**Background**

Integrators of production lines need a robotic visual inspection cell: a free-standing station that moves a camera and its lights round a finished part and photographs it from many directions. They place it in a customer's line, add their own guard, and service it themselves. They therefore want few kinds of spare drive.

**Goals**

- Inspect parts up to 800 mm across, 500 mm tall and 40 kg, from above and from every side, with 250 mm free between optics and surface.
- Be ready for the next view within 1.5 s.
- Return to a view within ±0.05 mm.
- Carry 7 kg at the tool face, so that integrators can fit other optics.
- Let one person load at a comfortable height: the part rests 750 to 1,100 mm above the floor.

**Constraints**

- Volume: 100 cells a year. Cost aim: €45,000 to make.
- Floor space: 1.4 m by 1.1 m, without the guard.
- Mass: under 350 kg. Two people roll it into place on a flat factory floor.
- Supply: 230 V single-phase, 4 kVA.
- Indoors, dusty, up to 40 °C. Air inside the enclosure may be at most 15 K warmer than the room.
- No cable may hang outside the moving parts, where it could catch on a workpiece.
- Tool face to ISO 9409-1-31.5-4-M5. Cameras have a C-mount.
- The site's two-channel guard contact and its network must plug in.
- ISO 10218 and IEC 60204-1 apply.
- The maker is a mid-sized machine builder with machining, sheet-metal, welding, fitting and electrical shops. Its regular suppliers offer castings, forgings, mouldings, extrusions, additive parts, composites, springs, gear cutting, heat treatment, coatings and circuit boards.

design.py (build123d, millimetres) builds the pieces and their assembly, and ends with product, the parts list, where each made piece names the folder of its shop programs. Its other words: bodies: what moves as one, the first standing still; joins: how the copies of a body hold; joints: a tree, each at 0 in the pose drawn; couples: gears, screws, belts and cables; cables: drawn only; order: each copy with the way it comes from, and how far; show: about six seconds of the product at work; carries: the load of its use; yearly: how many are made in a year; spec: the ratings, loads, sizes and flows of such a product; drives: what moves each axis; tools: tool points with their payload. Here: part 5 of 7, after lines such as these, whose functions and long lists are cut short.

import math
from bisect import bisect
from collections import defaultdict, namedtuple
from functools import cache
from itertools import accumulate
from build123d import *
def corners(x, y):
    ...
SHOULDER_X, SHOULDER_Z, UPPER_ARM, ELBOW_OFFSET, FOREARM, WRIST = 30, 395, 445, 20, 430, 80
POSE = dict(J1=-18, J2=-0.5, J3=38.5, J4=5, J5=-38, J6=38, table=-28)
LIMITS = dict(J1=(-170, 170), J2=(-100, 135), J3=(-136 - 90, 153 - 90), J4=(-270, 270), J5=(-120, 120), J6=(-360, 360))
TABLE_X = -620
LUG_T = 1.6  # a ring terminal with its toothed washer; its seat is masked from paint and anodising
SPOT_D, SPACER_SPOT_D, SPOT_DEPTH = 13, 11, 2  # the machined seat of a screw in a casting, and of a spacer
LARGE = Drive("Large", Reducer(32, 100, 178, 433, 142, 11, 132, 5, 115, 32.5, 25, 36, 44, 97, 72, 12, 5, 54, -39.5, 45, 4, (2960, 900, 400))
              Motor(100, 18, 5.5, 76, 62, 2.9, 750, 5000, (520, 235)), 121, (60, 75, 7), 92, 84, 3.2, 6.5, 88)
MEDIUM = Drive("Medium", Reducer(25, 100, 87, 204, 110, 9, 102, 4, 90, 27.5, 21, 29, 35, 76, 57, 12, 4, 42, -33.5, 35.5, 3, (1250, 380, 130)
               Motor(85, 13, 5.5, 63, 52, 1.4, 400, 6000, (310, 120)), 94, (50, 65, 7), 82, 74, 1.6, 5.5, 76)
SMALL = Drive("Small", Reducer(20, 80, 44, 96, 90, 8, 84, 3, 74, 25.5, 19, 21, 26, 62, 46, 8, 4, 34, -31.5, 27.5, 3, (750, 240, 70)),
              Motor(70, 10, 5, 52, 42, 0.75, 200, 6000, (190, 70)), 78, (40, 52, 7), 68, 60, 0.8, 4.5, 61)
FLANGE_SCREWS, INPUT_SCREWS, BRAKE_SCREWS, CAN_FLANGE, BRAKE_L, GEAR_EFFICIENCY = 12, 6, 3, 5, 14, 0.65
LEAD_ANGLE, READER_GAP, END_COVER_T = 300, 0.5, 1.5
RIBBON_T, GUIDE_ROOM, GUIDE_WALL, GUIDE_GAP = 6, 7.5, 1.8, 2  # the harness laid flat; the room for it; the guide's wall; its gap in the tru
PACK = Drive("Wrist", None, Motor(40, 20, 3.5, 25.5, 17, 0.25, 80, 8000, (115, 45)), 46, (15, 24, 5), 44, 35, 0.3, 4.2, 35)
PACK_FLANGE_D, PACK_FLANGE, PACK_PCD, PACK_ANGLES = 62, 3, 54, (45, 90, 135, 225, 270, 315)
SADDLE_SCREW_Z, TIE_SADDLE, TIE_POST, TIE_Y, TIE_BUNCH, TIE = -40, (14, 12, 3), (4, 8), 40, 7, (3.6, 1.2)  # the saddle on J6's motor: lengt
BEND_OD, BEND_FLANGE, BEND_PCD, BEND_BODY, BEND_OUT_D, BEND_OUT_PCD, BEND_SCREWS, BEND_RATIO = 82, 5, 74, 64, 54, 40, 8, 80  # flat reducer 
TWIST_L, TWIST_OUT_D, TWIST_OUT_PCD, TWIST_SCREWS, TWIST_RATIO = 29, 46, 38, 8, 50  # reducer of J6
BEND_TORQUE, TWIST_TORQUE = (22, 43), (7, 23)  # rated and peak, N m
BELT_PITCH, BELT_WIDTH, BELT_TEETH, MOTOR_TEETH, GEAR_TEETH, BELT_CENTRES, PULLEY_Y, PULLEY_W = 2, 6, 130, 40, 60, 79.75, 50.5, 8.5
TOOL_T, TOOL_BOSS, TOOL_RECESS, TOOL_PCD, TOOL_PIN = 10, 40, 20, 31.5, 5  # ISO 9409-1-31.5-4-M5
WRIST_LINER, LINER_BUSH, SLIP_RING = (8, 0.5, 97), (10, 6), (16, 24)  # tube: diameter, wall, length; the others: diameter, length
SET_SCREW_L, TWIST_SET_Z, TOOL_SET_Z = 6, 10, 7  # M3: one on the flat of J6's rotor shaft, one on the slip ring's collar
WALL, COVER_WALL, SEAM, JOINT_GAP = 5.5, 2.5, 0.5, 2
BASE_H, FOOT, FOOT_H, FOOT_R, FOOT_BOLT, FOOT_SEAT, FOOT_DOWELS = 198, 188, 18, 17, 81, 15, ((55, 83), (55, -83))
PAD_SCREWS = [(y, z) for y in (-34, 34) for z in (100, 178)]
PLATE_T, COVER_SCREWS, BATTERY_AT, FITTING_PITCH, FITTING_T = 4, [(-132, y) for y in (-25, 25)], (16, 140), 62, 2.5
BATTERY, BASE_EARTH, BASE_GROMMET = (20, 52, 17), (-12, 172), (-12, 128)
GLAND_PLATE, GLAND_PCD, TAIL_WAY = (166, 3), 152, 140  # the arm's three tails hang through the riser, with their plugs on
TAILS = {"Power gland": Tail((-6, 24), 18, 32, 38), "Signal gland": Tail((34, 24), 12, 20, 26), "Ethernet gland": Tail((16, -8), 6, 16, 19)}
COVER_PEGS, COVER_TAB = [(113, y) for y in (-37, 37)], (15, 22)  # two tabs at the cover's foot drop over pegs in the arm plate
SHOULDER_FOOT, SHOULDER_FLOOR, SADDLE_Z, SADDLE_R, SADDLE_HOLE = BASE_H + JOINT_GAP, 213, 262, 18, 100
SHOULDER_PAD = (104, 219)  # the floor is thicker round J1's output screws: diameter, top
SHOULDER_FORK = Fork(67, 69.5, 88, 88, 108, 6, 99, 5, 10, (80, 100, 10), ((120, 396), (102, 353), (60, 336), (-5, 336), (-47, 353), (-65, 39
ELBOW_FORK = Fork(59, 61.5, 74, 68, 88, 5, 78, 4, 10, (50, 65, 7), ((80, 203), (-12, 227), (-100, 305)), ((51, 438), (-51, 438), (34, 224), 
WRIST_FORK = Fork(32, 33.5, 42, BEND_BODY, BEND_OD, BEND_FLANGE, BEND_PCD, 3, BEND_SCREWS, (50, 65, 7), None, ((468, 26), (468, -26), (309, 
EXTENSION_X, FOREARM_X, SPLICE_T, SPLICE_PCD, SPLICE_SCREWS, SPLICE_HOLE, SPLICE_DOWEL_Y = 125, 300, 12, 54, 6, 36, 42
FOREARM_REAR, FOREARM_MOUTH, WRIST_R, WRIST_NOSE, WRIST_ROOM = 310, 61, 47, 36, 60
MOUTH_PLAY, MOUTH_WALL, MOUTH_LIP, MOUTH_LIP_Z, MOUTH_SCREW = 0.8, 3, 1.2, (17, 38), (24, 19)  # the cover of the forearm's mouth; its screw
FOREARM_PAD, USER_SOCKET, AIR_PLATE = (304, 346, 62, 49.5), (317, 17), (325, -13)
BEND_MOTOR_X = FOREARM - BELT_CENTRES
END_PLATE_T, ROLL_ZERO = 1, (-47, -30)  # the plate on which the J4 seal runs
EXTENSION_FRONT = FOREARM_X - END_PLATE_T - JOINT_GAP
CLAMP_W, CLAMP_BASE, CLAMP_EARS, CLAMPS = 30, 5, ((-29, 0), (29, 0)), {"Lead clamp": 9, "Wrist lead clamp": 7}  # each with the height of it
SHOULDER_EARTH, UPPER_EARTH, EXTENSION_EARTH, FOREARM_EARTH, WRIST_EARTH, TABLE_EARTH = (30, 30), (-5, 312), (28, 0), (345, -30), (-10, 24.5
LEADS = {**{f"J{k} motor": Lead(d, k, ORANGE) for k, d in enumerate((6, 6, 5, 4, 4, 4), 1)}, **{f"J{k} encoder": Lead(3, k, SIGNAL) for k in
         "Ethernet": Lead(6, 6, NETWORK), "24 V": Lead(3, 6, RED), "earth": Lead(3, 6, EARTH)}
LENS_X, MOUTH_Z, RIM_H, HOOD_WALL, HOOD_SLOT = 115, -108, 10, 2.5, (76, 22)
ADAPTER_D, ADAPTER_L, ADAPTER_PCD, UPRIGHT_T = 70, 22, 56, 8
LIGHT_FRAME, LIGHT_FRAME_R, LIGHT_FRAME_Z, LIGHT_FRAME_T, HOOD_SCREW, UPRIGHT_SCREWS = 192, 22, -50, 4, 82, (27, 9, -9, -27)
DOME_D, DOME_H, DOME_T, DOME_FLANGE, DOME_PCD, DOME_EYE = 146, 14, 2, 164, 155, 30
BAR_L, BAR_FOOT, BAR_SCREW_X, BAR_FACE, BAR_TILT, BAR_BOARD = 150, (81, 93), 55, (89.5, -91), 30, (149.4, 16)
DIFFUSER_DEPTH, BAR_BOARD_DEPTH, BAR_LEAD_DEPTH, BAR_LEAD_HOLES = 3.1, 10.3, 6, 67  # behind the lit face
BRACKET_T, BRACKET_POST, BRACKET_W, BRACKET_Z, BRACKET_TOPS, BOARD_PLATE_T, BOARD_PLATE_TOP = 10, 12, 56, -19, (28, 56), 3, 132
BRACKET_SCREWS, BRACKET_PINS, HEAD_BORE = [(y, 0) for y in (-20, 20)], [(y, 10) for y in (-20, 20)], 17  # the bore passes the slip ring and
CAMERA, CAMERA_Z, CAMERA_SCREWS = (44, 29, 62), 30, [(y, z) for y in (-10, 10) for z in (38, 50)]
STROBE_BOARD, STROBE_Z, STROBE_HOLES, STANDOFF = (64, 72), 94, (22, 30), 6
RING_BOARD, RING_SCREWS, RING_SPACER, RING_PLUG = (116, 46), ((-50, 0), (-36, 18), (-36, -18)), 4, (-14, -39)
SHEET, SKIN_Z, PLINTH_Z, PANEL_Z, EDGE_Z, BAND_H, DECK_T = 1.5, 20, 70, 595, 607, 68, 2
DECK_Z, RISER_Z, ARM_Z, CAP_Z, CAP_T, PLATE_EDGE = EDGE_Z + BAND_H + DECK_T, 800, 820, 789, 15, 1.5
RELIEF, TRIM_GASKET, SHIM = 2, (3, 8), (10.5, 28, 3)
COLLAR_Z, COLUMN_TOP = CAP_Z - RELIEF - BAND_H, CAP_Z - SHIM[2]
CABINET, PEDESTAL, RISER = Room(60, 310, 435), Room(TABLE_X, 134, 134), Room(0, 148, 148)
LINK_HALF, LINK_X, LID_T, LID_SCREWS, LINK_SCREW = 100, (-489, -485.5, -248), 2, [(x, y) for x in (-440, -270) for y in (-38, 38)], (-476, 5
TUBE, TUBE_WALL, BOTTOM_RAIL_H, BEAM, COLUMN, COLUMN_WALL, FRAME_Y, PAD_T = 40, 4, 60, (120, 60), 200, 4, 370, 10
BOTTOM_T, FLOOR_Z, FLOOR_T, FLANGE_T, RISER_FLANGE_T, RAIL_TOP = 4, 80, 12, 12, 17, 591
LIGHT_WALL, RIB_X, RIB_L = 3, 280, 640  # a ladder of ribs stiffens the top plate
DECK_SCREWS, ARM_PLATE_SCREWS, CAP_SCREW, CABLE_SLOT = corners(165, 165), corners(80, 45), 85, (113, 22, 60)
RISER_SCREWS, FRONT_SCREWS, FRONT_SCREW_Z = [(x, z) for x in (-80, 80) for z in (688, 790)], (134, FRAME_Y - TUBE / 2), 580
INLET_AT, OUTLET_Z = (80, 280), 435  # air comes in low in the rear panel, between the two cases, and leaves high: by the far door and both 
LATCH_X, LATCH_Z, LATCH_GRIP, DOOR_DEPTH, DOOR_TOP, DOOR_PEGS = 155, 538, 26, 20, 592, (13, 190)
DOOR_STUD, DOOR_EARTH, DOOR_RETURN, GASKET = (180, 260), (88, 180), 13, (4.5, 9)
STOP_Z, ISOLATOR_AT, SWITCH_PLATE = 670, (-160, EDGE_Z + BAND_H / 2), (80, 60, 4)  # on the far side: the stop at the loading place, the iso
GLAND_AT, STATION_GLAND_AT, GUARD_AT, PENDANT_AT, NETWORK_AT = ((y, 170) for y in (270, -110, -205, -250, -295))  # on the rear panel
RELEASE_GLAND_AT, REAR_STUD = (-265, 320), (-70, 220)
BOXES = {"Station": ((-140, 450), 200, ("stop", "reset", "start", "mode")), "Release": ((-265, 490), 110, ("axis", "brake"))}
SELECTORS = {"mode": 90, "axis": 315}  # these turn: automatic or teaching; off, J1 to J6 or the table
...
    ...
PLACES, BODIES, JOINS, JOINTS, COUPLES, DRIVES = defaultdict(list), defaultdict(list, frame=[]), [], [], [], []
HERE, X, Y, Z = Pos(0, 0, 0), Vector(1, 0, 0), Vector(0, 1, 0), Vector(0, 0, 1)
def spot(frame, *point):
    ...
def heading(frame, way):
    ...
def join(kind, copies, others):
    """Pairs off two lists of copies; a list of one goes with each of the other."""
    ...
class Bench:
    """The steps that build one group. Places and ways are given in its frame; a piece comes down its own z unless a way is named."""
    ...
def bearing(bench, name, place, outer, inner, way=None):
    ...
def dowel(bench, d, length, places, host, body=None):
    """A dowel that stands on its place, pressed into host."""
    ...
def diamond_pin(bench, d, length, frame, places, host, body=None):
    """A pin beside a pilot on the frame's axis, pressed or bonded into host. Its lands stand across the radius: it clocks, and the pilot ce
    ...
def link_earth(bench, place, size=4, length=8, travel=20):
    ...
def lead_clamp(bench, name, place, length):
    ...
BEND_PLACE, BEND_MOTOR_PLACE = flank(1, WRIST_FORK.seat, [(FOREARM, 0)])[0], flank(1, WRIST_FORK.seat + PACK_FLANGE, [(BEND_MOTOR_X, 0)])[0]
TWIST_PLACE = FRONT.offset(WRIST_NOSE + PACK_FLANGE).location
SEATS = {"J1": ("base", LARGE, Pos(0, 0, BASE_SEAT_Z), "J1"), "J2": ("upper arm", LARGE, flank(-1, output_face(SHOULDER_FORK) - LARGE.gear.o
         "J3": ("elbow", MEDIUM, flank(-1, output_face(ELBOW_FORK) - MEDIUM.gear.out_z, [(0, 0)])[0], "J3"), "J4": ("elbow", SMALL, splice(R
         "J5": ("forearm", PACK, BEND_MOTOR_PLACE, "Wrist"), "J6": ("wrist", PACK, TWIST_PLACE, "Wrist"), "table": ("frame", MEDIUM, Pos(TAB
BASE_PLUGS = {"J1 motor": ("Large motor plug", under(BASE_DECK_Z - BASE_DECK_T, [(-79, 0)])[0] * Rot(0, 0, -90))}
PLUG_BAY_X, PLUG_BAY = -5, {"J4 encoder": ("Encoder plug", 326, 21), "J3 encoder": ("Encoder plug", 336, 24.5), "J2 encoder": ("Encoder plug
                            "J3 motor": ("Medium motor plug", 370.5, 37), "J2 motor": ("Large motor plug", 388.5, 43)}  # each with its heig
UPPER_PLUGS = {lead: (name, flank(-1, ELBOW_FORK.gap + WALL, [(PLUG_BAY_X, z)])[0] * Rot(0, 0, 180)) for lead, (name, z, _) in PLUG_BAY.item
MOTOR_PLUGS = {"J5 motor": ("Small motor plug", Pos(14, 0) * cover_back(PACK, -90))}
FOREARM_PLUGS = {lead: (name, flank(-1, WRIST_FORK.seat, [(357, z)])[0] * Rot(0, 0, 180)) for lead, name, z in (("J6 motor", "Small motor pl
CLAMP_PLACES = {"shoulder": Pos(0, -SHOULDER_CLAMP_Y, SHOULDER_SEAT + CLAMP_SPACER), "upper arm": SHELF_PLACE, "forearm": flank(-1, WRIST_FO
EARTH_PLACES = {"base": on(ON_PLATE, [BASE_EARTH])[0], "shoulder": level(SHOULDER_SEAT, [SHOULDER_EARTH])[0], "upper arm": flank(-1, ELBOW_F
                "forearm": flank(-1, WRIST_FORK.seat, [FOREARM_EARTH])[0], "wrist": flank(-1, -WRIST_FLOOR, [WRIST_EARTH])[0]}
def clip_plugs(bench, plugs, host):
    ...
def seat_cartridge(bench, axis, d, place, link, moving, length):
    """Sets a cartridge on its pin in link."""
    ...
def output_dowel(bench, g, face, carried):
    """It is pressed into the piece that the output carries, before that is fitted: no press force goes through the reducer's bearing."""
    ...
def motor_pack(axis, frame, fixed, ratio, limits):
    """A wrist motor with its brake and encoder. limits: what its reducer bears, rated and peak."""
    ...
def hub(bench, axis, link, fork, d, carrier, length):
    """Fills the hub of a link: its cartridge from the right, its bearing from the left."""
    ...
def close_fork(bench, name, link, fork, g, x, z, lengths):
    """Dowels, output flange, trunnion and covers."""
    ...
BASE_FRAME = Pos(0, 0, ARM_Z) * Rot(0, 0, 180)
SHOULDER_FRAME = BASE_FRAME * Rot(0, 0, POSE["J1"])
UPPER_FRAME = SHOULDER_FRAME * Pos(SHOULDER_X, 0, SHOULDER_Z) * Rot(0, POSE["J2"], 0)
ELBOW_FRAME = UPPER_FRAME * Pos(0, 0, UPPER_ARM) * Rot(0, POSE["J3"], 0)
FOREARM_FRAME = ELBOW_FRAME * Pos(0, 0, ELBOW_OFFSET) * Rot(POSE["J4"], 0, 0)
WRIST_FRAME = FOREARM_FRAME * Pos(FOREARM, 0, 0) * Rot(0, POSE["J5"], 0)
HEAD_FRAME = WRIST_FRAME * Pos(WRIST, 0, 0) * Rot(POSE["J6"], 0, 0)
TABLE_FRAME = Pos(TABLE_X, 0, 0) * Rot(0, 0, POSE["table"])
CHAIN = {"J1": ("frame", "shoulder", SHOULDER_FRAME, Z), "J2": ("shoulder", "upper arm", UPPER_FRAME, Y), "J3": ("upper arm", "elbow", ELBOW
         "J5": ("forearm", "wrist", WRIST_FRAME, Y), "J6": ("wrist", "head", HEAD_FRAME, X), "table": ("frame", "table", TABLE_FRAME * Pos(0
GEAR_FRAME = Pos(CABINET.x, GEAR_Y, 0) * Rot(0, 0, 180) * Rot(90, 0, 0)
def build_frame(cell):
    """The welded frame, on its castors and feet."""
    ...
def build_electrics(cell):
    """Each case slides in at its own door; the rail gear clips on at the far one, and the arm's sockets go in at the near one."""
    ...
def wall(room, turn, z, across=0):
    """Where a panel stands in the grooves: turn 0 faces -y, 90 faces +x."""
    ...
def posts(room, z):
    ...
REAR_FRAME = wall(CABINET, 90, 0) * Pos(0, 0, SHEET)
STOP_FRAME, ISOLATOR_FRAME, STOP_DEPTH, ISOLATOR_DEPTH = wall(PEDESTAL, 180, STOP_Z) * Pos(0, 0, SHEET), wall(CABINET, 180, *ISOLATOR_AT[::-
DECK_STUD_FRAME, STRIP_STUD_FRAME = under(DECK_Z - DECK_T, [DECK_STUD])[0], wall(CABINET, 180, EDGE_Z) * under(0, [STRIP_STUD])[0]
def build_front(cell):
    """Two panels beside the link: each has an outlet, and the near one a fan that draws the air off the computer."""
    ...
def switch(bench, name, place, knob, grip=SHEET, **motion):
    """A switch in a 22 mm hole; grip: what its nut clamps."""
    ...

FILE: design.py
def build_rear(cell):
    cell.put("Rear plinth", [wall(CABINET, 90, SKIN_Z)], Z, 600)
    panel = cell.put("Rear panel", [wall(CABINET, 90, PLINTH_Z)], Z, 600)
    cell.screws(4, 8, [REAR_FRAME * p for p in level(0, REAR_SCREWS)], "Button screw")
    behind, stud = under(-SHEET)[0], REAR_FRAME * Pos(*REAR_STUD)
    inlet = REAR_FRAME * Pos(*INLET_AT)
    join("snap", cell.unit(inlet, [("Inlet fan", None), ("Inlet fan rotor", "inlet fan"), ("Inlet mat", None), ("Inlet louvre", None)])[:1], panel)
    cell.joint("inlet fan", "frame", "inlet fan", inlet)
    for name, at in (("Mains gland", GLAND_AT), ("Station gland", STATION_GLAND_AT), ("Station gland", RELEASE_GLAND_AT), ("Guard socket", GUARD_AT), ("Pendant socket", PENDANT_AT), ("Network socket", NETWORK_AT)):
        cell.put(name, [REAR_FRAME * Pos(*at)], travel=40)
        cell.put(f"{name} nut", [REAR_FRAME * Pos(*at) * behind], travel=44, then=500 * Z)
    cell.screws(6, 12, [stud], "Button screw")
    earth(cell, stud * behind, travel=50, then=500 * Z)
    cell.put("Pendant plug", [REAR_FRAME * Pos(*PENDANT_AT)], travel=20)
    # The operator's station travels on the rear panel; on site it goes, on its 5 m lead, outside the guard at a height of 1.1 m. The brake release stays, within reach of the arm
    for name, (at, *_) in BOXES.items():
        place, controls = REAR_FRAME * Pos(*at), control_places(name)
        box, *heads = cell.unit(place, [(name, None), *((f"{name} {control} head", f"{name.lower()} {control}", spot_) for control, spot_ in controls.items())], travel=30)
        for head, (control, spot_) in zip(heads, controls.items()):
            joint = f"{name.lower()} {control}"
            cell.joint(joint, "frame", joint, place * spot_, -Z, "hinge" if control in SELECTORS else "slide", holds_by=[box, head], range=[0, SELECTORS.get(control, 5)])
    cell.screws(4, 12, [REAR_FRAME * p for p in level(3, BOX_SCREWS)])
    cell.put("Lock nut M4", [REAR_FRAME * p for p in under(-SHEET, BOX_SCREWS)], travel=50, then=300 * Z)


def earth(bench, place, **way):
    bench.put("Earth lug", [place], **way)
    bench.put("Nut M6", [place * Pos(0, 0, LUG_T)], **way)


def earth_stud(bench, place, sheet):
    """A stud welded to the back of a skin, with its lug."""
    collar = place * Pos(0, 0, STUD_COLLAR)
    join("weld", bench.put("Earth stud", [collar * under(0)[0]], Vector(heading(place, Z)), 20), sheet)
    earth(bench, collar)


def build_door(cell, hand, frame):
    sill, door = cell.bench(frame), cell.bench(frame)
    sill.put("Sill")
    sill.put("Door peg", level(PLINTH_Z, PEGS), travel=20)
    sill.put("Lock nut M5", under(PLINTH_Z - SHEET, PEGS), travel=12)
    cell.fit(f"{hand} sill", sill, Z, 600)
    leaf = door.put("Door" if hand == "near" else "Far door")
    earth_stud(door, on(FRONT.offset(SHEET), [DOOR_STUD])[0], leaf)
    if hand == "far":
        place = Plane((0, 0, OUTLET_Z), (0, -1, 0), (-1, 0, 0)).location
        join("snap", door.unit(place, [(f"Outlet {part}", None) for part in ("filter", "mat", "louvre")], travel=40)[:1], leaf)
    for k, side in enumerate((1, -1)):
        latch, place = f"{hand} latch {k + 1}", Plane((0, side * LATCH_X, LATCH_Z), (0, -1, 0), (-1, 0, 0)).location
        pair = door.unit(place, [("Latch", None), ("Latch knob", latch)], travel=40)
        door.put("Latch nut", [place * under(-SHEET)[0]], travel=40)
        door.put("Latch cam", [place], X, 20, latch)
        door.screws(5, 8, [place * under(-LATCH_GRIP - 3)[0]], "Button screw", latch)
        door.joint(latch, "frame", latch, place, side * Z, range=[0, 90], holds_by=pair)
    cell.fit(f"{hand} door", door, Z, 600)  # it tilts in on its pegs with the latches open, last of all and at each service


def build_skins(cell):
    for room, name in ((CABINET, "Cabinet post"), (PEDESTAL, "Pedestal post")):
        cell.put(name, posts(room, SKIN_Z), travel=800)
        cell.screws(6, 16, under(SKIN_Z - BOTTOM_T, ports(room)), "Button screw")
    cell.put("Post cap", posts(CABINET, PANEL_Z - POST_CAP))
    build_front(cell)
    build_rear(cell)
    for hand, frame in zip(("near", "far"), DOOR_FRAMES):
        build_door(cell, hand, frame)
    for name, z, turns in (("Pedestal plinth", SKIN_Z, (0, 180, 270)), ("Pedestal panel", PLINTH_Z, (0, 270)), ("Pedestal rear panel", RAIL_TOP, (90,))):
        cell.put(name, [wall(PEDESTAL, turn, z) for turn in turns], Z, 800)
    side = cell.bench()
    side.put("Far pedestal panel", [wall(PEDESTAL, 180, PLINTH_Z)])
    switch(side, "Stop button", STOP_FRAME, "head", kind="slide", range=[0, 5])
    cell.fit("pedestal's far side", side, Z, 800)
    join("glue", cell.put("Dowel 6x28", level(COLLAR_Z - PIN_DEPTH, ports(PEDESTAL))), [f"Pedestal post-{k + 1}" for k in range(4)])
    cell.put("Green post", posts(PEDESTAL, COLLAR_Z))
    cell.put("Collar strip", [wall(PEDESTAL, turn, COLLAR_Z) for turn in (0, 90, 180, 270)], Z)
    for side, name in ((-1, "Near"), (1, "Far")):
        place = Pos(LINK_MID, side * LINK_HALF, 0) * Rot(0, 0, -90 * side)
        cell.put("Link plinth", [place], side * Y)
        cell.screws(4, 6, level(SKIN_Z + SHEET, [(x, y) for x, y in LINK_PLINTH_SCREWS if y * side > 0]), "Button screw")
        cell.put("Link spacer", flank(side, BEAM[0] / 2, [LINK_SCREW]))
        cell.put(f"{name} link side", [place], side * Y, 20, then=600 * Z)
        cell.screws(4, 45, flank(side, LINK_HALF, [LINK_SCREW]), "Button screw")
    cell.put("Link lid", level(RAIL_TOP + SHEET), travel=250)
    cell.screws(4, 8, level(RAIL_TOP + SHEET + LID_T, LID_SCREWS), "Button screw")
    for anchor in ANCHORS:
        cell.put("Floor bracket", [anchor], Vector(heading(anchor, X)), 60)
        cell.put("Washer M8", [anchor * p for p in on(FRONT.offset(ANCHOR_T), ANCHOR_SCREWS)], travel=60)
        cell.screws(8, 25, [anchor * p for p in on(FRONT.offset(ANCHOR_T + 1.6), ANCHOR_SCREWS)])


def build_deck(cell):
    top = cell.bench()
    plate, core, flange = (top.put(name, level(z)) for name, z in (("Top plate", PANEL_Z), ("Riser core", EDGE_Z), ("Riser flange", RISER_Z - RISER_FLANGE_T)))
    face, rib_z = LATCH_GRIP - LATCH_RAIL[2], EDGE_Z + BOTTOM_RAIL_H / 2
    rails = top.put("Latch rail", [door * Pos(face, -LATCH_RAIL[0] / 2, PANEL_Z) * Rot(-90, 0, 0) for door in DOOR_FRAMES], -Z)
    long = top.put("Long rib", [Pos(CABINET.x - RIB_X + TUBE / 2, side * (COLUMN + TUBE) / 2, rib_z) * FRONT.location for side in (1, -1)], Z, 200)
    cross = top.put("Cross rib", [Pos(CABINET.x + side * RIB_X, -RIB_L / 2, rib_z) * Rot(-90, 0, 0) for side in (1, -1)], Z)
    stand = top.put("Switch plate", [ISOLATOR_FRAME * Pos(0, EDGE_Z - ISOLATOR_AT[1], -SHEET - SWITCH_PLATE[2])], Z)
    join("weld", core + top.put("Deck post", level(EDGE_Z, DECK_SCREWS)) + rails + long + cross + stand, plate)
    join("weld", flange + long, core)
    join("weld", long + long, cross + cross[::-1])
    join("glue", top.put("Door gasket", [door * Pos(face, 0, DOOR_TOP - DOOR_RETURN + GASKET[1] / 2 + 0.5) * Rot(0, -90, 90) for door in DOOR_FRAMES], travel=30), rails)
    join("press", top.put("Dowel 6x50", level(PANEL_Z - POST_CAP - PIN_DEPTH + 1, ports(CABINET))), plate)
    cell.fit("top", top, Z, 300)
    cell.screws(10, 25, level(EDGE_Z, UPRIGHTS))
    cell.put("Earth lug", level(EDGE_Z, TOP_EARTHS))
    cell.screws(6, 10, level(EDGE_Z + LUG_T, TOP_EARTHS))
    cell.put("Green post", posts(CABINET, EDGE_Z))
    for name, turns in (("Short green strip", (0,)), ("Long green strip", (90, 270))):
        cell.put(name, [wall(CABINET, turn, EDGE_Z) for turn in turns], Z)
    strip, deck = cell.bench(), cell.bench()
    earth_stud(strip, STRIP_STUD_FRAME, strip.put("Far green strip", [wall(CABINET, 180, EDGE_Z)]))
    cell.fit("isolator's strip", strip, Z, 120)
    switch(cell, "Isolator", ISOLATOR_FRAME, "knob", SHEET + SWITCH_PLATE[2], range=[-90, 0])
    earth_stud(deck, DECK_STUD_FRAME, deck.put("Deck", level(DECK_Z - DECK_T)))
    cell.fit("deck", deck, Z, 200)
    cell.screws(5, 10, level(DECK_Z, DECK_SCREWS), "Button screw")
    cell.put("Riser post", posts(RISER, DECK_Z), travel=140)
    cell.put("Riser panel", [wall(RISER, turn, DECK_Z) for turn in (90, 270)], Z, 140)
    for side in (-1, 1):
        cell.put("Riser spacer", flank(side, COLUMN / 2, RISER_SCREWS[::2]), Z, 140)
        cell.put("Riser spacer", flank(side, COLUMN / 2, RISER_SCREWS[1::2]), Z, 30)
        cell.put("Riser side panel", [wall(RISER, 90 + 90 * side, DECK_Z)], Z, 140)
        cell.screws(4, 50, flank(side, RISER.half_y - GROOVE_AT + SHEET, RISER_SCREWS))
    cell.put("Riser gasket", level(RISER_Z - RELIEF))
    seat_ = cell.bench()
    plate = seat_.put("Arm plate", level(RISER_Z))
    join("press", seat_.put("Dowel 6x20", under(RISER_Z + 8, ports(RISER)) + [BASE_FRAME * p for p in level(-10, FOOT_DOWELS)], travel=30) + seat_.put("Dowel 6x40", level(ARM_Z - 10, COVER_PEGS)), plate)
    cell.fit("arm plate", seat_, Z, 60)
    cell.screws(10, 25, level(ARM_Z - 10.5, ARM_PLATE_SCREWS))

def build_table(cell):
    g, unit = MEDIUM.gear, cell.bench(Pos(TABLE_X, 0, 0))
    housing, turned = unit.put("Table housing"), Rot(0, 0, POSE["table"])
    link_earth(unit, under(HOUSING_BOTTOM, [TABLE_EARTH])[0])
    seat_cartridge(unit, "table", MEDIUM, Pos(0, 0, TABLE_OUT_Z - g.out_z), housing, "table", 25)
    pinned = unit.bench(turned, "table")
    hub_ = pinned.put("Hub")
    output_dowel(pinned, g, Pos(0, 0, TABLE_OUT_Z), hub_)
    diamond_pin(pinned, 6, 2 * PIN_HOLD, HERE, level(PLATTER_Z + 2 - PIN_HOLD, HUB_PIN), hub_)
    unit.fit("hub", pinned, Z, 120)
    unit.screws(g.out_screw, 20, level(TABLE_OUT_Z + 12, circle(g.out_pcd, g.out_n, POSE["table"])), body="table")
    cap = unit.put("Pedestal cap", level(CAP_Z))
    unit.screws(6, 25, level(CAP_Z + CAP_T, circle(HOUSING_PCD, 6, 30)))
    join("press", unit.put("Hub seal", level(CAP_Z + CAP_T - HUB_SEAL[2])) + unit.put("Dowel 6x20", under(CAP_Z + 8, ports(PEDESTAL._replace(x=0)))), cap)
    unit.put("Home sensor", level(PLATTER_Z - HOME_GAP, [HOME_AT]))
    unit.put("Home sensor nut", level(CAP_Z + CAP_T, [HOME_AT]), travel=60)
    screws = [(TABLE_X + x, y) for x, y in corners(CAP_SCREW, CAP_SCREW)]
    cell.put("Cap shim", level(COLUMN_TOP, screws))
    cell.put("Cap gasket", level(CAP_Z - RELIEF, [(TABLE_X, 0)]))
    cell.fit("table drive", unit, Z, 160)
    cell.screws(10, 30, level(CAP_Z + CAP_T, screws))
    table = Bench(TABLE_FRAME, "table")
    disc = table.bench()
    platter = disc.put("Platter")
    disc.screws(6, 10, under(PLATTER_Z, HOME_FLAG), "Button screw")
    join("press", disc.put("Dowel 8x16", level(FIXTURE_Z - PIN_SEAT, [(PLATTER_PIN, 0)])), platter)
    join("glue", disc.put(f"Dowel {CENTRE_PIN}x20", level(FIXTURE_Z - PIN_SEAT)), platter)
    table.fit("platter", disc, Z, 40)
    table.screws(6, 20, level(FIXTURE_Z, circle(HUB_PCD, 6, 30)), "Countersunk screw")
    stand = table.bench()
    stand.put("Fixture base", level(FIXTURE_Z))
    stand.put("Fixture post", level(FIXTURE_Z + FIXTURE_T, corners(*POST_AT)))
    stand.screws(6, 20, under(FIXTURE_Z, corners(*POST_AT)), "Countersunk screw")
    table.fit("fixture", stand, Z, 40)
    table.screws(6, 20, level(FIXTURE_Z + FIXTURE_T, circle(PLATTER_SCREWS, 4, 45)), "Countersunk screw")
    table.put("Fixture top", level(NEST_Z - FIXTURE_T))
    table.screws(6, 20, level(NEST_Z, corners(*POST_AT)), "Countersunk screw")
    nests = table.put("Nest", [Rot(0, 0, turn) * Pos(NEST_X, 0, NEST_Z) for turn in (0, 180)])
    table.screws(5, 16, level(NEST_Z + NEST[2], NEST_THREADS), "Countersunk screw")
    pins = [(side * (NEST_X + NEST_PIN), 0) for side in (1, -1)]
    table.put("Nest pin", level(NEST_Z + NEST[2], pins), travel=30)
    table.put("Lock nut M5", under(NEST_Z, pins), travel=15)
    end = WORKPIECE[0] / 2 - 4
    fittings = {"socket": flank(-1, WORKPIECE[1] / 2, [(WORK_SOCKET_X, WORKPIECE[2] / 2 - 1)])[0], "spigot": Pos(end, *WORK_SPIGOT_AT) * Rot(0, 90, 0), "plug": Pos(-end, *WORK_PLUG_AT) * Rot(0, -90, 0)}
    work, *_ = table.unit(Pos(0, 0, NEST_Z + NEST[2]), [("Workpiece", None), *((f"Workpiece {name}", None, place) for name, place in fittings.items())], travel=30)
    join("rests", [work], nests)
    cell.steps += table.steps


def build_base(arm):
    g = LARGE.gear
    base = arm.put("Base")
    clip_plugs(arm, BASE_PLUGS, base)
    seat_cartridge(arm, "J1", LARGE, SEATS["J1"][2], base, "shoulder", 25)
    stop = arm.bench()
    dog = stop.put("Stop block")
    join("glue", stop.put("Crush tube", CRUSH_PLACES, travel=10), dog)
    arm.fit("stop", stop, Z, 50)
    arm.screws(4, 20, level(STOP_TOP - 4.5, SHEAR_SCREW))
    join("glue", arm.put("J1 seal", level(BASE_H)), base)
    arm.put("Connector plate", way=-X)
    arm.screws(4, 10, on(ON_PLATE, PAD_SCREWS))
    arm.put("Grommet", on(ON_PLATE.offset(-PLATE_T), [BASE_GROMMET]), travel=40)
    arm.put("Earth lug", [EARTH_PLACES["base"]], travel=40)
    arm.screws(6, 12, on(ON_PLATE.offset(LUG_T), [BASE_EARTH]))
    arm.put("Encoder battery", on(ON_PLATE, [BATTERY_AT]))
    arm.screws(3, 6, on(ON_PLATE.offset(FITTING_T), fitting_screws(BATTERY_AT)))
    glands = arm.bench(Pos(0, 0, GLAND_SEAT - GLAND_PLATE[1]))
    glands.put("Gland plate")
    for name, tail in TAILS.items():
        glands.put(name, under(0, [tail.at]), travel=40)
        glands.put(f"{name} nut", level(GLAND_PLATE[1], [tail.at]), travel=40)
    arm.fit("glands", glands, -Z, 40)
    arm.screws(4, 10, under(GLAND_SEAT - GLAND_PLATE[1], circle(GLAND_PCD, 4, 45)), "Countersunk screw")
    shoulder = Bench(SHOULDER_FRAME, "shoulder")
    pinned = shoulder.bench()
    casting = pinned.put("Shoulder")
    output_dowel(pinned, g, Pos(0, 0, BASE_SEAT_Z + g.out_z), casting)
    join("press", pinned.put("Stop pin", under(STOP_PIN_TOP, STOP_BORES[:1]), travel=60), casting)
    pinned.screws(4, 8, BLANKING_PLACES, "Button screw")
    shoulder.fit("shoulder", pinned, Z, 120)
    link_earth(shoulder, EARTH_PLACES["shoulder"])
    shoulder.bolt_down(g.out_screw, 25, "Hard washer", level(SHOULDER_SEAT, circle(g.out_pcd, g.out_n)))
    join("glue", shoulder.put("Base liner", level(SHOULDER_PAD[1]), travel=200), casting)
    shoulder.put("Clamp spacer", level(SHOULDER_SEAT, SHOULDER_THREADS[:2]), travel=20)
    lead_clamp(shoulder, "Lead clamp", CLAMP_PLACES["shoulder"], 30)
    join("press", shoulder.put("Saddle plug", level(SADDLE_Z)), casting)
    upper = Bench(UPPER_FRAME, "upper arm")
    link = upper.put("Upper arm")
    hub(upper, "J2", link, SHOULDER_FORK, LARGE, "shoulder", 25)
    link_earth(upper, EARTH_PLACES["upper arm"])
    clip_plugs(upper, UPPER_PLUGS, link)
    lead_clamp(upper, "Lead clamp", CLAMP_PLACES["upper arm"], 12)
    shoulder.fit("upper arm", upper, Z, 200)
    close_fork(shoulder, "Shoulder", casting, SHOULDER_FORK, g, SHOULDER_X, SHOULDER_Z, (16, 35))
    arm.steps += shoulder.steps


def build_elbow(arm):
    """J4 goes in before J3, so that its tails and the harness are drawn back through the open hub."""
    upper, elbow = Bench(UPPER_FRAME, "upper arm"), Bench(ELBOW_FRAME, "elbow")
    casting = elbow.put("Elbow")
    join("press", elbow.put("Dowel 6x16", splice(EXTENSION_X - 8, SPLICE_DOWELS)), casting)
    tube = elbow.put("Extension", way=X)
    elbow.bolt_down(5, 25, "Washer M5", splice(EXTENSION_X + SPLICE_T, circle(SPLICE_PCD, SPLICE_SCREWS, 30)))
    link_earth(elbow, EARTH_PLACES["elbow"])
    join("press", elbow.put("Harness grommet", splice(EXTENSION_X + SPLICE_T + SPOT_DEPTH, [(0, 0)]), travel=190), tube)
    seat_cartridge(elbow, "J4", SMALL, SEATS["J4"][2], tube, "forearm", 20)
    join("glue", elbow.put("J4 seal", splice(EXTENSION_FRONT, [(0, 0)])), tube)
    hub(elbow, "J3", casting, ELBOW_FORK, MEDIUM, "upper arm", 25)
    upper.fit("elbow", elbow, Z, 200)
    close_fork(upper, "Elbow", ["Upper arm-1"], ELBOW_FORK, MEDIUM.gear, 0, UPPER_ARM, (12, 25))
    arm.steps += upper.steps


def build_forearm(arm):
    g, fork, floor = SMALL.gear, WRIST_FORK, FOREARM_PAD[3]
    forearm, wrist = Bench(FOREARM_FRAME, "forearm"), Bench(WRIST_FRAME, "wrist")
    plated = forearm.bench()
    casting = plated.put("Forearm")
    output_dowel(plated, g, Pos(ROLL_SEAT_X + g.out_z, 0, 0) * Rot(0, 90, 0), casting)
    join("glue", plated.put("Forearm end plate", [Pos(FOREARM_X - END_PLATE_T, 0, 0) * Rot(0, 90, 0)], -X, 20), casting)
    forearm.fit("forearm", plated, X, 120)
    forearm.bolt_down(g.out_screw, 16, "Washer M4", on(FRONT.offset(FOREARM_REAR), circle(g.out_pcd, g.out_n)))
    mouth = on(FRONT.offset(FOREARM_REAR), [(0, 0)])
    liner = forearm.put("Forearm liner", mouth, travel=290)
    join("glue", liner, casting)
    join("press", forearm.put("Liner grommet", mouth, travel=190), liner)
    forearm.put("Mouth cover", way=X)
    forearm.screws(3, 6, [p * Pos(0, 0, MOUTH_LIP) for p in MOUTH_SCREWS], "Button screw")
    forearm.put("Air plate", level(floor, [AIR_PLATE]))
    forearm.screws(3, 8, level(floor + 3, AIR_SCREWS), "Button screw")
    forearm.put("Air port", level(floor + 3, [(AIR_PLATE[0] + x, AIR_PLATE[1] + y) for x, y in AIR_PORTS]))
    forearm.put("User socket", level(floor, [USER_SOCKET]))
    forearm.screws(3, 8, level(floor + 2.5, SOCKET_SCREWS), "Button screw")
    housing = wrist.put("Wrist body")
    link_earth(wrist, EARTH_PLACES["wrist"], 3, 5, 70)
    outer, _ = bearing(wrist, "Bearing 50", flank(-1, fork.hub - fork.bearing[2], [(0, 0)])[0], "wrist", "forearm")
    join("glue", [outer], housing)
    forearm.fit("wrist", wrist, X, 120)
    diamond_pin(forearm, 3, 12, BEND_PLACE * Rot(0, 0, POSE["J5"]), level(BEND_OUT_Z + PIN_HOLD - 12.5, BEND_PIN), housing, "wrist")
    diamond_pin(forearm, 3, 12, BEND_PLACE, level(BEND_FLANGE - 12, fork_pin(fork)), casting)
    _, output, wave = forearm.unit(BEND_PLACE, [("J5 reducer", None), ("J5 reducer output", "wrist", Rot(0, 0, POSE["J5"])), ("J5 wave generator", "J5 input")], travel=40)
    forearm.screws(3, 12, [BEND_PLACE * p for p in level(BEND_FLANGE, fork_circle(fork))])
    inside = Bench(WRIST_FRAME, "wrist")
    inside.screws(3, 10, flank(-1, -WRIST_FLOOR, circle(BEND_OUT_PCD, BEND_SCREWS)))
    forearm.steps += inside.steps
    right = flank(-1, fork.seat, [(FOREARM, 0)])[0]
    forearm.put("Wrist trunnion", [right], travel=40)
    forearm.screws(3, 12, [right * p for p in level(fork.flange, fork_circle(fork))], "Button screw")
    pack, shaft = motor_pack("J5", FOREARM_FRAME * BEND_MOTOR_PLACE, "forearm", BEND_RATIO * GEAR_TEETH / MOTOR_TEETH, BEND_TORQUE)
    forearm.fit("J5 motor", pack, Y, 80)
    forearm.put("Washer M3", [BEND_MOTOR_PLACE * p for p in level(0, circle(PACK_PCD, 4, 45))], travel=20)
    forearm.screws(3, 10, [BEND_MOTOR_PLACE * p for p in level(0.5, circle(PACK_PCD, 4, 45))])
    small, large = (forearm.put(name, flank(1, PULLEY_Y, [(x, 0)]), body=body)[0] for name, x, body in (("Motor pulley", BEND_MOTOR_X, "J5 rotor"), ("Reducer pulley", FOREARM, "J5 input")))
    join("glue", [small, large], shaft + [wave])
    belt = forearm.copy("Belt", flank(1, PULLEY_Y + (PULLEY_W - BELT_WIDTH) / 2, [(BEND_MOTOR_X, 0)])[0])
    forearm.steps.append({"put": [belt], "in_place": "wound"})  # an endless belt, slipped on sideways while the motor is loose
    forearm.joint("J5 input", "forearm", "J5 input", BEND_PLACE)
    COUPLES.extend([{"follows": "J5 input", "drive": "J5", "ratio": -BEND_RATIO, "between": [wave, output], "unit": True}, {"follows": "J5 rotor", "drive": "J5 input", "between": [large, small], "belt": belt}])
    build_wrist(forearm)
    link_earth(forearm, EARTH_PLACES["forearm"])
    clip_plugs(forearm, FOREARM_PLUGS, casting)
    lead_clamp(forearm, "Wrist lead clamp", CLAMP_PLACES["forearm"], 12)
    for side in (1, -1):
        forearm.put("Forearm cover", [Rot(90 - 90 * side, 0, 0)], side * Y, 40)
        forearm.screws(3, 10, flank(side, fork.seat + 4, fork.screws))
    arm.steps += forearm.steps


def build_wrist(arm):
    wrist = Bench(WRIST_FRAME * TWIST_PLACE, "wrist")
    pack, shaft = motor_pack("J6", wrist.frame, "wrist", TWIST_RATIO, TWIST_TORQUE)
    wrist.fit("J6 motor", pack, Z, 80)
    wave, = wrist.put("J6 wave generator", travel=50, body="J6 rotor")
    wrist.screws(3, SET_SCREW_L, [TWIST_SET], "Set screw", "J6 rotor", 12)
    _, output = wrist.unit(HERE, [("J6 reducer", None), ("J6 reducer output", "head", Rot(0, 0, POSE["J6"]))], travel=40)
    wrist.screws(3, 30, level(TWIST_L - 8, at_angles(PACK_PCD, PACK_ANGLES)))
    post = wrist.put("Tie saddle", [SADDLE_SCREW], travel=40)
    wrist.screws(3, 10, [SADDLE_SCREW * Pos(0, 0, TIE_SADDLE[2])], "Countersunk screw", travel=30)
    tie = wrist.copy("Cable tie", SADDLE_SCREW * Pos(0, 0, TIE_Y - PACK.can / 2))
    wrist.steps.append({"put": [tie], "in_place": "tied"})
    join("tie", [tie], post)
    COUPLES.append({"follows": "J6 rotor", "drive": "J6", "ratio": -TWIST_RATIO, "between": [wave, output], "unit": True})
    tool = Bench(HEAD_FRAME * FRONT.offset(-TOOL_T).location, "head")
    pinned = tool.bench()
    flange = pinned.put("Tool flange")
    diamond_pin(pinned, 3, 12, HERE, under(12 - PIN_HOLD, TWIST_PIN), flange)
    dowel(pinned, TOOL_PIN, 16, level(2, circle(TOOL_PCD, 1)), flange)
    tool.fit("tool flange", pinned, Z, 120)
    tool.screws(3, 10, level(TOOL_T - 6.5, circle(TWIST_OUT_PCD, TWIST_SCREWS, 22.5)))
    join("press", tool.put("Liner bush", level(TOOL_T - 6 - LINER_BUSH[1] - 0.3), travel=30), flange)
    tool.unit(Pos(0, 0, TOOL_T), [("Slip ring", None), ("Slip ring shaft", "wrist", Rot(0, 0, -POSE["J6"]))], travel=30)
    tool.screws(3, SET_SCREW_L, [TOOL_SET], "Set screw", travel=12)
    arm.steps += wrist.steps + tool.steps


def bar_place(turn, deep, along=0):
    """In a light bar: x runs along it, and z toward the light."""
    return Rot(0, 0, turn) * Pos(along, *bar_point(0, deep)) * Rot(180 - BAR_TILT, 0, 0)


def build_head(head):
    lens_axis, shelf, far = Pos(LENS_X, 0, 0), LIGHT_FRAME_Z + LIGHT_FRAME_T, BRACKET_X[1]
    head.put("Adapter", [FRONT.location])
    head.screws(5, 20, on(FRONT.offset(12), circle(TOOL_PCD, 4, 45)))
    lights = head.bench(lens_axis)
    lights.put("Light frame", level(LIGHT_FRAME_Z))
    lights.put("Grommet", level(LIGHT_FRAME_Z, corners(BAR_LEAD_HOLES, BAR_LEAD_HOLES)), travel=20)
    upright = lights.put("Head upright", [FRONT.offset(ADAPTER_L - LENS_X).location], Z)
    dowel(lights, 3, 12, on(FRONT.offset(ADAPTER_L + 1 - LENS_X), BRACKET_PINS), upright)
    lights.screws(4, 12, under(LIGHT_FRAME_Z, [(UPRIGHT_X, y) for y in UPRIGHT_SCREWS]), "Countersunk screw")
    for turn in (0, 90, 180, 270):
        bar = lights.bench(Rot(0, 0, turn))
        housing = bar.put("Bar housing")
        bar.put("Bar board", [bar_place(0, BAR_BOARD_DEPTH)], X, 160)
        bar.put("Diffuser", [bar_place(0, DIFFUSER_DEPTH)], X, 160)
        for way in (1, -1):
            join("glue", bar.put("Bar cap", [bar_place(0, 0, way * BAR_L / 2) * Rot(-90, 90 * way, 0)], travel=10), housing)
        lights.fit(f"bar {turn // 90 + 1}", bar, -Z, 60)
    lights.screws(3, 10, level(shelf, [(p.X, p.Y) for p in BAR_SCREWS]), "Button screw")
    head.fit("lights", lights, X, 60)
    head.screws(5, 16, on(FRONT.offset(ADAPTER_L + UPRIGHT_T), circle(ADAPTER_PCD, 4, 45)[2:]), "Countersunk screw")
    optics, behind = head.bench(), Plane((far, 0, 0), (0, -1, 0), (-1, 0, 0))
    optics.put("Camera bracket")
    optics.put("Board plate", [FRONT.offset(far).location])
    optics.put("Camera", [lens_axis * Pos(0, 0, CAMERA_Z)], X)
    optics.screws(3, 20, on(behind.offset(BRACKET_POST), CAMERA_SCREWS))
    optics.put("Board spacer 6", on(behind, STROBE_SCREWS), travel=20)
    optics.put("Strobe board", on(behind.offset(STANDOFF), [(0, STROBE_Z)]), travel=20)
    optics.screws(3, 12, on(behind.offset(STANDOFF + 1.6), STROBE_SCREWS))
    ring_screws = [(LENS_X + x, y) for x, y in RING_SCREWS]
    optics.put("Board spacer 4", under(BRACKET_Z, ring_screws))
    optics.put("Ring board", under(BRACKET_Z - RING_SPACER, [(LENS_X, 0)]))
    optics.screws(3, 10, under(BRACKET_Z - RING_SPACER - 1.6, ring_screws), "Button screw")
    head.fit("optics", optics, X, 200)
    for length, places in ((30, circle(ADAPTER_PCD, 4, 45)[:2]), (16, BRACKET_SCREWS)):
        head.screws(5, length, on(FRONT.offset(BRACKET_X[0] + BRACKET_T), places), travel=90)
    head.unit(lens_axis * Pos(0, 0, CAMERA_Z), [("Lens", None), ("Lens glass", None)], -Z, 160)
    head.steps.append({"put": [head.copy("Dome", lens_axis * Pos(0, 0, shelf))], "path": [heading(head.frame, 2 * Z), heading(head.frame, 200 * X)]})
    head.screws(3, 6, [lens_axis * p for p in level(shelf + DOME_T, circle(DOME_PCD, 4, 45))], "Button screw")
    cover = head.bench(lens_axis)
    hood = cover.put("Hood")
    join("press", cover.put("Insert M4", under(shelf, corners(HOOD_SCREW, HOOD_SCREW))), hood)  # knurled, and set hot
    join("glue", cover.put("Rim", level(MOUTH_Z), -Z, 30) + [cover.put("Badge", [Rot(0, 0, 90 - 90 * side)], side * Y, 20)[0] for side in (1, -1)], hood)
    head.fit("hood", cover, Z, 260)
    head.screws(4, 10, [lens_axis * p for p in under(LIGHT_FRAME_Z, corners(HOOD_SCREW, HOOD_SCREW))], travel=80)


def build_cell():
    cell, arm, head = Bench(HERE, "frame"), Bench(BASE_FRAME, "frame"), Bench(HEAD_FRAME, "head")
    for axis, (fixed, moving, frame, way) in CHAIN.items():
        cell.joint(axis, fixed, moving, frame, way, **({"range": [limit - POSE[axis] for limit in LIMITS[axis]]} if axis in LIMITS else {}))
    for build in (build_frame, build_electrics, build_skins, build_deck, build_table):
        build(cell)
    for build in (build_base, build_elbow, build_forearm):
        build(arm)
    cell.fit("arm", arm, Z, 60)
    mount = Bench(BASE_FRAME, "frame")
    mount.put("Washer M10", level(FOOT_SEAT, corners(FOOT_BOLT, FOOT_BOLT)), travel=20)
    mount.screws(10, 35, level(FOOT_SEAT + 2, corners(FOOT_BOLT, FOOT_BOLT)))
    mount.put("Base cover", [COVER_PLACE], Z, 14, then=-80 * X)
    mount.put("Base cover lid", level(COVER_TOP), -X, 60)
    mount.screws(4, 8, level(COVER_TOP + SHEET, COVER_SCREWS), "Button screw")
    build_head(head)
    return cell.steps + mount.steps + head.steps


ORDER = build_cell()


# ---------------------------------------------------------------- cables
# In the arm each lead is a bunch of loose, greased cores or screened pairs, none over 2.4 thick, rated for a twist of 360 degrees a metre each way; it is sleeved where it passes an edge, and its contacts go
# into their plugs once it is threaded. The harness is gripped on both sides of every joint, and lies in a loose loop between the two grips; no plug or winding lies in a loop:
#   J1 from the base's glands to the shoulder's clamp; J2 from there to the jaw on its motor; J3 from the upper arm's clamp to the jaw on its motor;
#   J4 from the elbow's grommet to the forearm's; J5 from the forearm's clamp to the tie in the wrist. Each lead is drawn as one round cable
CABLES = []
FRAMES = {"frame": HERE, "base": BASE_FRAME, "shoulder": SHOULDER_FRAME, "upper arm": UPPER_FRAME, "elbow": ELBOW_FRAME, "forearm": FOREARM_FRAME, "wrist": WRIST_FRAME, "head": HEAD_FRAME, "gear": GEAR_FRAME}


def run(link, *stations, place=HERE):
    """Points of a cable in one link, each with the way that it runs there."""
    frame = FRAMES[link] * place
    return [[link if link in BODIES else "frame", spot(frame, *point), heading(frame, Vector(way).normalized())] for point, way in stations]


def cable(d, *runs, finish="black rubber"):
    CABLES.append({"d": d, "finish": finish, "through": sum(runs, [])})


def lay(lead, *runs):
    cable(LEADS[lead].d, *runs, finish=LEADS[lead].finish)


def course(radius, *points):
    """Stations along straight runs between points, with a bend of the radius at each corner; a fourth number is a corner's own radius."""
    spots = [Vector(*point[:3]) for point in points]
    ways = [(b - a).normalized() for a, b in zip(spots, spots[1:])]
    stations = [(spots[0], ways[0])]
    for point, corner, a, b in zip(points[1:], spots[1:], ways, ways[1:]):
        r, half = (*point, radius)[3], math.radians(a.get_angle(b)) / 2
        stations += [(corner - a * r * math.tan(half), a), (corner + (b - a).normalized() * (r / math.cos(half) - r), (a + b).normalized()), (corner + b * r * math.tan(half), b)]
    stations.append((spots[-1], ways[-1]))
    return stations[:1] + [(at, way) for (before, _), (at, way) in zip(stations, stations[1:]) if (at - before).dot(way) > 1]


def alongside(link, stations, across, offset):
    """A lead in a bundle that follows the stations without a twist. offset: its place across the bundle."""
    points, before = [], stations[0][1]
    for at, way in stations:
        across = across - (before + way) * (across.dot(way) / (1 + before.dot(way)))
        points.append((Vector(at) + across * offset[0] + way.cross(across) * offset[1], way))
        before = way
    return run(link, *points)


def flat(lead, joint):
    """A lead's place where the harness is laid flat."""
    return next((across, d * (pile.index(lead) + 0.5) - RIBBON_T / 2) for pile, d, across in ribbon(joint) if lead in pile)


def stacked(lead, joint):
    """A lead's place where the thin leads lie in a row on the thick ones."""
    d = LEADS[lead].d
    row = [name for pile, width, _ in ribbon(joint) for name in pile if (width > 3) == (d > 3)]
    widths = [LEADS[name].d for name in row]
    return sum(widths[:row.index(lead)]) + (d - sum(widths)) / 2, -1.5 if d > 3 else 3


def bunched(lead, joint):
    """A lead's place in the round bundle, which has the Ethernet in its middle."""
    places = {name: stacked(name, joint) for pile, *_ in ribbon(joint) for name in pile if name != "Ethernet"}
    ring = sorted(places, key=lambda name: math.atan2(places[name][1] + 3, places[name][0]))
    return circle(LEADS["Ethernet"].d + LEADS["J6 motor"].d, len(ring), 180 / len(ring) - 90)[ring.index(lead)] if lead in ring else (0, 0)

def plug(lead, end):
    """A lead's station at its plug: end 1 is the harness's, -1 the drive's."""
    link, plugs, seat_ = next(bay for bay in (("base", BASE_PLUGS, HERE), ("upper arm", UPPER_PLUGS, HERE), ("forearm", MOTOR_PLUGS, BEND_MOTOR_PLACE), ("forearm", FOREARM_PLUGS, HERE)) if lead in bay[1])
    name, place = plugs[lead]
    length, _, height, *_ = PLUG_SIZES[name]
    return run(link, ((end * length / 2, 0, height / 2), -X), place=seat_ * place)


def winding(axis, side=0):
    """Along the brake's notch and through the can, to the stator: from behind, or round the brake from one side."""
    link, d, place, _ = SEATS[axis]
    x, z, r = d.lead_pcd / 2, brake_z(d), 3 * d.lead_hole - 1.5
    knee = z - r * math.tan(math.pi / 8)
    start = [(x + r, side * r, knee - r), (x + r, 0, knee - r), (x, 0, knee)] if side else [(x, 0, z - BRAKE_L)]
    return run(link, *course(r, *start, (x, 0, stack_z(d)[1] - d.motor.overhang)), place=place * Rot(0, 0, LEAD_ANGLE))


def reader(axis, way):
    """The keyed socket on a drive's encoder board."""
    link, d, place, _ = SEATS[axis]
    return run(link, ((-d.brake_pcd / 2 + 1, 0, brake_z(d) - BRAKE_L - 4), way), place=place)


def earthed(link, way, end=1):
    """A wire that comes to a link's lug (1) or leaves it (-1), running the given way."""
    way = Vector(way).normalized()
    return run(link, ((EARTH_PLACES[link] * Pos(0, 0, LUG_T)).position - end * (6 if link == "base" else 3.5) * way, way))


# The middle of the harness in each clamp and jaw, and the loops of J1 to J5.
SHOULDER_RUN, UPPER_RUN = ((CLAMP_PLACES[link] * Pos(0, 0, CLAMP_BASE + CLAMPS["Lead clamp"] / 2)).position for link in ("shoulder", "upper arm"))
FOREARM_RUN = (CLAMP_PLACES["forearm"] * Pos(0, 0, CLAMP_BASE + CLAMPS["Wrist lead clamp"] / 2)).position
J2_RUN, J3_RUN = ((SEATS[axis][2] * cover_back(SEATS[axis][1]) * Pos(0, 0, RIBBON_T / 2)).position.Y for axis in GUIDES)
TIE_X, GLAND_TOP = (TWIST_PLACE * SADDLE_SCREW).position.X, GLAND_SEAT - GLAND_PLATE[1] + GLAND_THREAD
J1_LOOP = course(28, (16, -28, 36), (16, -56, 36), (-56, -56, 36), (-56, 58, 55), (0, 58, 55), (0, 0, 55), (0, 0, 83))
J2_LOOP = course(27, *((x, y, SHOULDER_RUN.Z) for x, y in ((0, SHOULDER_RUN.Y), (0, -62), (-58, -62), (-58, 36), (0, 36))), (0, 86, SHOULDER_RUN.Z, 23), (0, 86, 265))
J3_LOOP = course(22, tuple(UPPER_RUN), (UPPER_RUN.X, UPPER_RUN.Y, 268), (26, 73, 305), (26, 73, 380), (-44, 73, 380), (-44, 75, 308), (0, 79, 308), (0, 81, 335))
COIL = ((41, -45), (-41, -45), (-41, 33), (41, 33))
J4_LOOP = course(19, (EXTENSION_X + 8, 0, ELBOW_OFFSET), *((153, y, ELBOW_OFFSET) for y in (0, COIL[0][0])), *((153 + 4 * k, COIL[k % 4][0], ELBOW_OFFSET + COIL[k % 4][1], 38 if 0 < k < 9 else 25) for k in range(10)),
                 *((189, y, ELBOW_OFFSET) for y in (COIL[1][0], 0)), (208, 0, ELBOW_OFFSET))
SPIRAL_Y, TIE_BEND = 53, 15.5  # the spiral's plane; its last turn rises, to bend into the trunnion with this radius
J5_LOOP = course(TIE_BEND, *((FOREARM + x, -SPIRAL_Y, z, r) for x, z, r in ((-22, 22, 0), (-15, 36, 24), (37, 36, 33), (37, -36, 33), (-19, -36, 15), (-19, 28, 24))),
                 *((FOREARM + 29, -TIE_Y - TIE_BEND, z, 14) for z in (28, 0)), *((FOREARM + TIE_X, y, 0) for y in (-TIE_Y - TIE_BEND, 0)))[:-3]
WRIST_BUNCH = {"J6 motor": (1.45, 1.45), "J6 encoder": (2, -2), "head": (-1.45, -1.45), "earth": (-2, 2)}


def from_gland(lead):
    tail = TAILS["Power gland" if "motor" in lead else "Ethernet gland" if lead == "Ethernet" else "Signal gland"]
    u, v = circle(0.6 * tail.d, 6, 180)[LEADS[lead].last - 1] if lead[0] == "J" else (0, 0)
    return run("base", ((tail.at[0] + u, tail.at[1] + v, GLAND_TOP), Z))


def through_j1(lead):
    """Round the base's floor, up the liner and over to the shoulder's clamp."""
    over = course(21, (0, 0, SHOULDER_PAD[1]), (0, 0, SHOULDER_RUN.Z), (0, SHOULDER_RUN.Y + 4, SHOULDER_RUN.Z))
    return alongside("base", J1_LOOP, X, stacked(lead, 2)) + alongside("shoulder", over, X, stacked(lead, 2))


def through_j2(lead, start=0):
    """Round the shoulder's floor, up its left cheek, through the trunnion and under the jaw."""
    bends = course(25, (0, 102, -55), (0, 102, -20), (0, J2_RUN, -20), (0, J2_RUN, 60))
    cheek = [(at + (SHOULDER_X, 0, SHOULDER_Z), way) for at, way in bends[:3]]
    return alongside("shoulder", J2_LOOP, X, stacked(lead, 2))[start:] + alongside("shoulder", cheek, -X, flat(lead, 2)) + alongside("upper arm", bends[-3:], -X, flat(lead, 2))


def bay(lead, side):
    """Up the right cheek to a plug (-1), or down from it (1)."""
    name, z, half = PLUG_BAY[lead]
    length, _, height, *_ = PLUG_SIZES[name]
    x, y = PLUG_BAY_X + side * half, -ELBOW_FORK.gap - WALL - height / 2
    foot = [(0.75 * x - 7, -46, 150), (0.75 * x - 7, -46, 180, 60), (0.75 * x - 7, y, 245, 60), (x, y, 300, 60)]
    return run("upper arm", *course(3 * LEADS[lead].d, *[*foot, (x, y, z), (PLUG_BAY_X + side * length / 2, y, z)][::-side]))


def across_arm(lead):
    """From the right cheek to the left one, under the crotch."""
    a, b = stacked(lead, 3)
    return run("upper arm", ((UPPER_RUN.X + 8 - a, 0, 120 + b), Y))


def through_j3(lead):
    """Through the upper arm's clamp, round the loop under the left elbow cover, through the trunnion and under the jaw."""
    twisted = Vector(heading(Rot(0, -(90 + POSE["J3"]) / 2, 0), Z))
    return (alongside("upper arm", [((UPPER_RUN.X, J2_RUN, 175), Z), *J3_LOOP], -X, stacked(lead, 3)) + alongside("upper arm", [((0, 85.5, UPPER_ARM - z), Z) for z in (60, 22)], -X, flat(lead, 3))
            + alongside("elbow", [((-4, 65, 1), -Y)], twisted, bunched(lead, 3)) + alongside("elbow", [((x, J3_RUN, 0), X) for x in (21, 40)], Z, flat(lead, 3)))


def to_extension(lead):
    return alongside("elbow", [((x, 0, ELBOW_OFFSET), X) for x in (EXTENSION_X - 8, EXTENSION_X)], Z, bunched(lead, 4))


def through_j4(lead, start=0):
    """Round the coil in the extension, and along the liner to the forearm's grommet."""
    return alongside("elbow", J4_LOOP, Z, bunched(lead, 4))[start:] + alongside("forearm", [((x, 0, 0), X) for x in (FOREARM_X - 5, FOREARM_REAR - 3)], Z, bunched(lead, 5))


def to_window(z):
    return run("forearm", ((325, -18, 0.5 * z), (0, -1, z / 35)), ((326, -29, 0.8 * z), (0.15, -1, z / 50)))


def through_j5(lead, z):
    """Through the forearm's clamp at the height z, round the spiral on the trunnion, and in to the tie."""
    clamp = run("forearm", *(((FOREARM_RUN.X + x, FOREARM_RUN.Y + 1, z), X) for x in (0, 2)))
    return clamp + alongside("forearm", J5_LOOP, J5_LOOP[0][1].cross(Y), WRIST_BUNCH[lead]) + alongside("wrist", [((TIE_X, -TIE_Y, 0), Y)], -Z, WRIST_BUNCH[lead])


def to_forearm(lead):
    return from_gland(lead) + through_j1(lead) + through_j2(lead) + through_j3(lead) + to_extension(lead) + through_j4(lead)


lay("J1 motor", from_gland("J1 motor"), run("base", ((-28, 26, 58), (-0.5, 0.1, 1)), ((-66, 48, 125), (-0.4, 0, 1))), plug("J1 motor", 1))
lay("J1 motor", plug("J1 motor", -1), run("base", ((-62, -50, 125), (0.6, -0.4, -1)), ((-14, -70, 80), (1, 0, -0.3))), winding("J1", -1))
lay("J1 encoder", from_gland("J1 encoder"), run("base", ((32, 30, 50), (0, 0.2, 1)), ((8, 38, 70), -X), ((-37, 17, 70), (-0.5, -1, 0))), reader("J1", Z))
for lead in PLUG_BAY:
    lay(lead, from_gland(lead), through_j1(lead), through_j2(lead), bay(lead, -1))
lay("J2 motor", bay("J2 motor", 1), run("upper arm", ((30, 20, 80), (0.3, 0.7, -1)), ((62, 50, 0), (0.1, 0.2, -1))), winding("J2", 1))
lay("J2 encoder", bay("J2 encoder", 1), run("upper arm", ((-15, -12, 85), (-1, 0.9, -0.5)), ((-58, 46, 18), (0, 0.25, -1))), reader("J2", X))
lay("J3 motor", bay("J3 motor", 1), across_arm("J3 motor"), through_j3("J3 motor"), run("elbow", ((62, 46, -3), X), ((79, 46, -19), -Z), ((62, 46, -35), -X)), winding("J3", 1))
lay("J3 encoder", bay("J3 encoder", 1), across_arm("J3 encoder"), through_j3("J3 encoder"), run("elbow", ((52, 45, 26), Z), ((40, 46, 37), -X), ((0, 46, 37), -X), ((-33, 46.5, 16), (-0.4, 0, -1))), reader("J3", (0, -1, 0.6)))
for lead, corner, end in (("J4 motor", (-43, 27), run("elbow", ((206, -45, ELBOW_OFFSET + 10), -Z)) + winding("J4", -1)), ("J4 encoder", (-39, 33), reader("J4", (0, 1, 0.6)))):  # they pass the coil in the extension's corner
    (y, z), r = corner, 3 * LEADS[lead].d + 1
    lay(lead, bay(lead, 1), across_arm(lead), through_j3(lead), to_extension(lead), run("elbow", *course(r, (148, 0.4 * y, 0.4 * z), (148, y, z), (190, y, z)), place=Pos(0, 0, ELBOW_OFFSET)), end)
lay("J5 motor", to_forearm("J5 motor"), run("forearm", ((322, 1, 17), (0.3, -0.3, 1)), ((348, -14, 31), (1, -0.3, 0))), plug("J5 motor", 1))
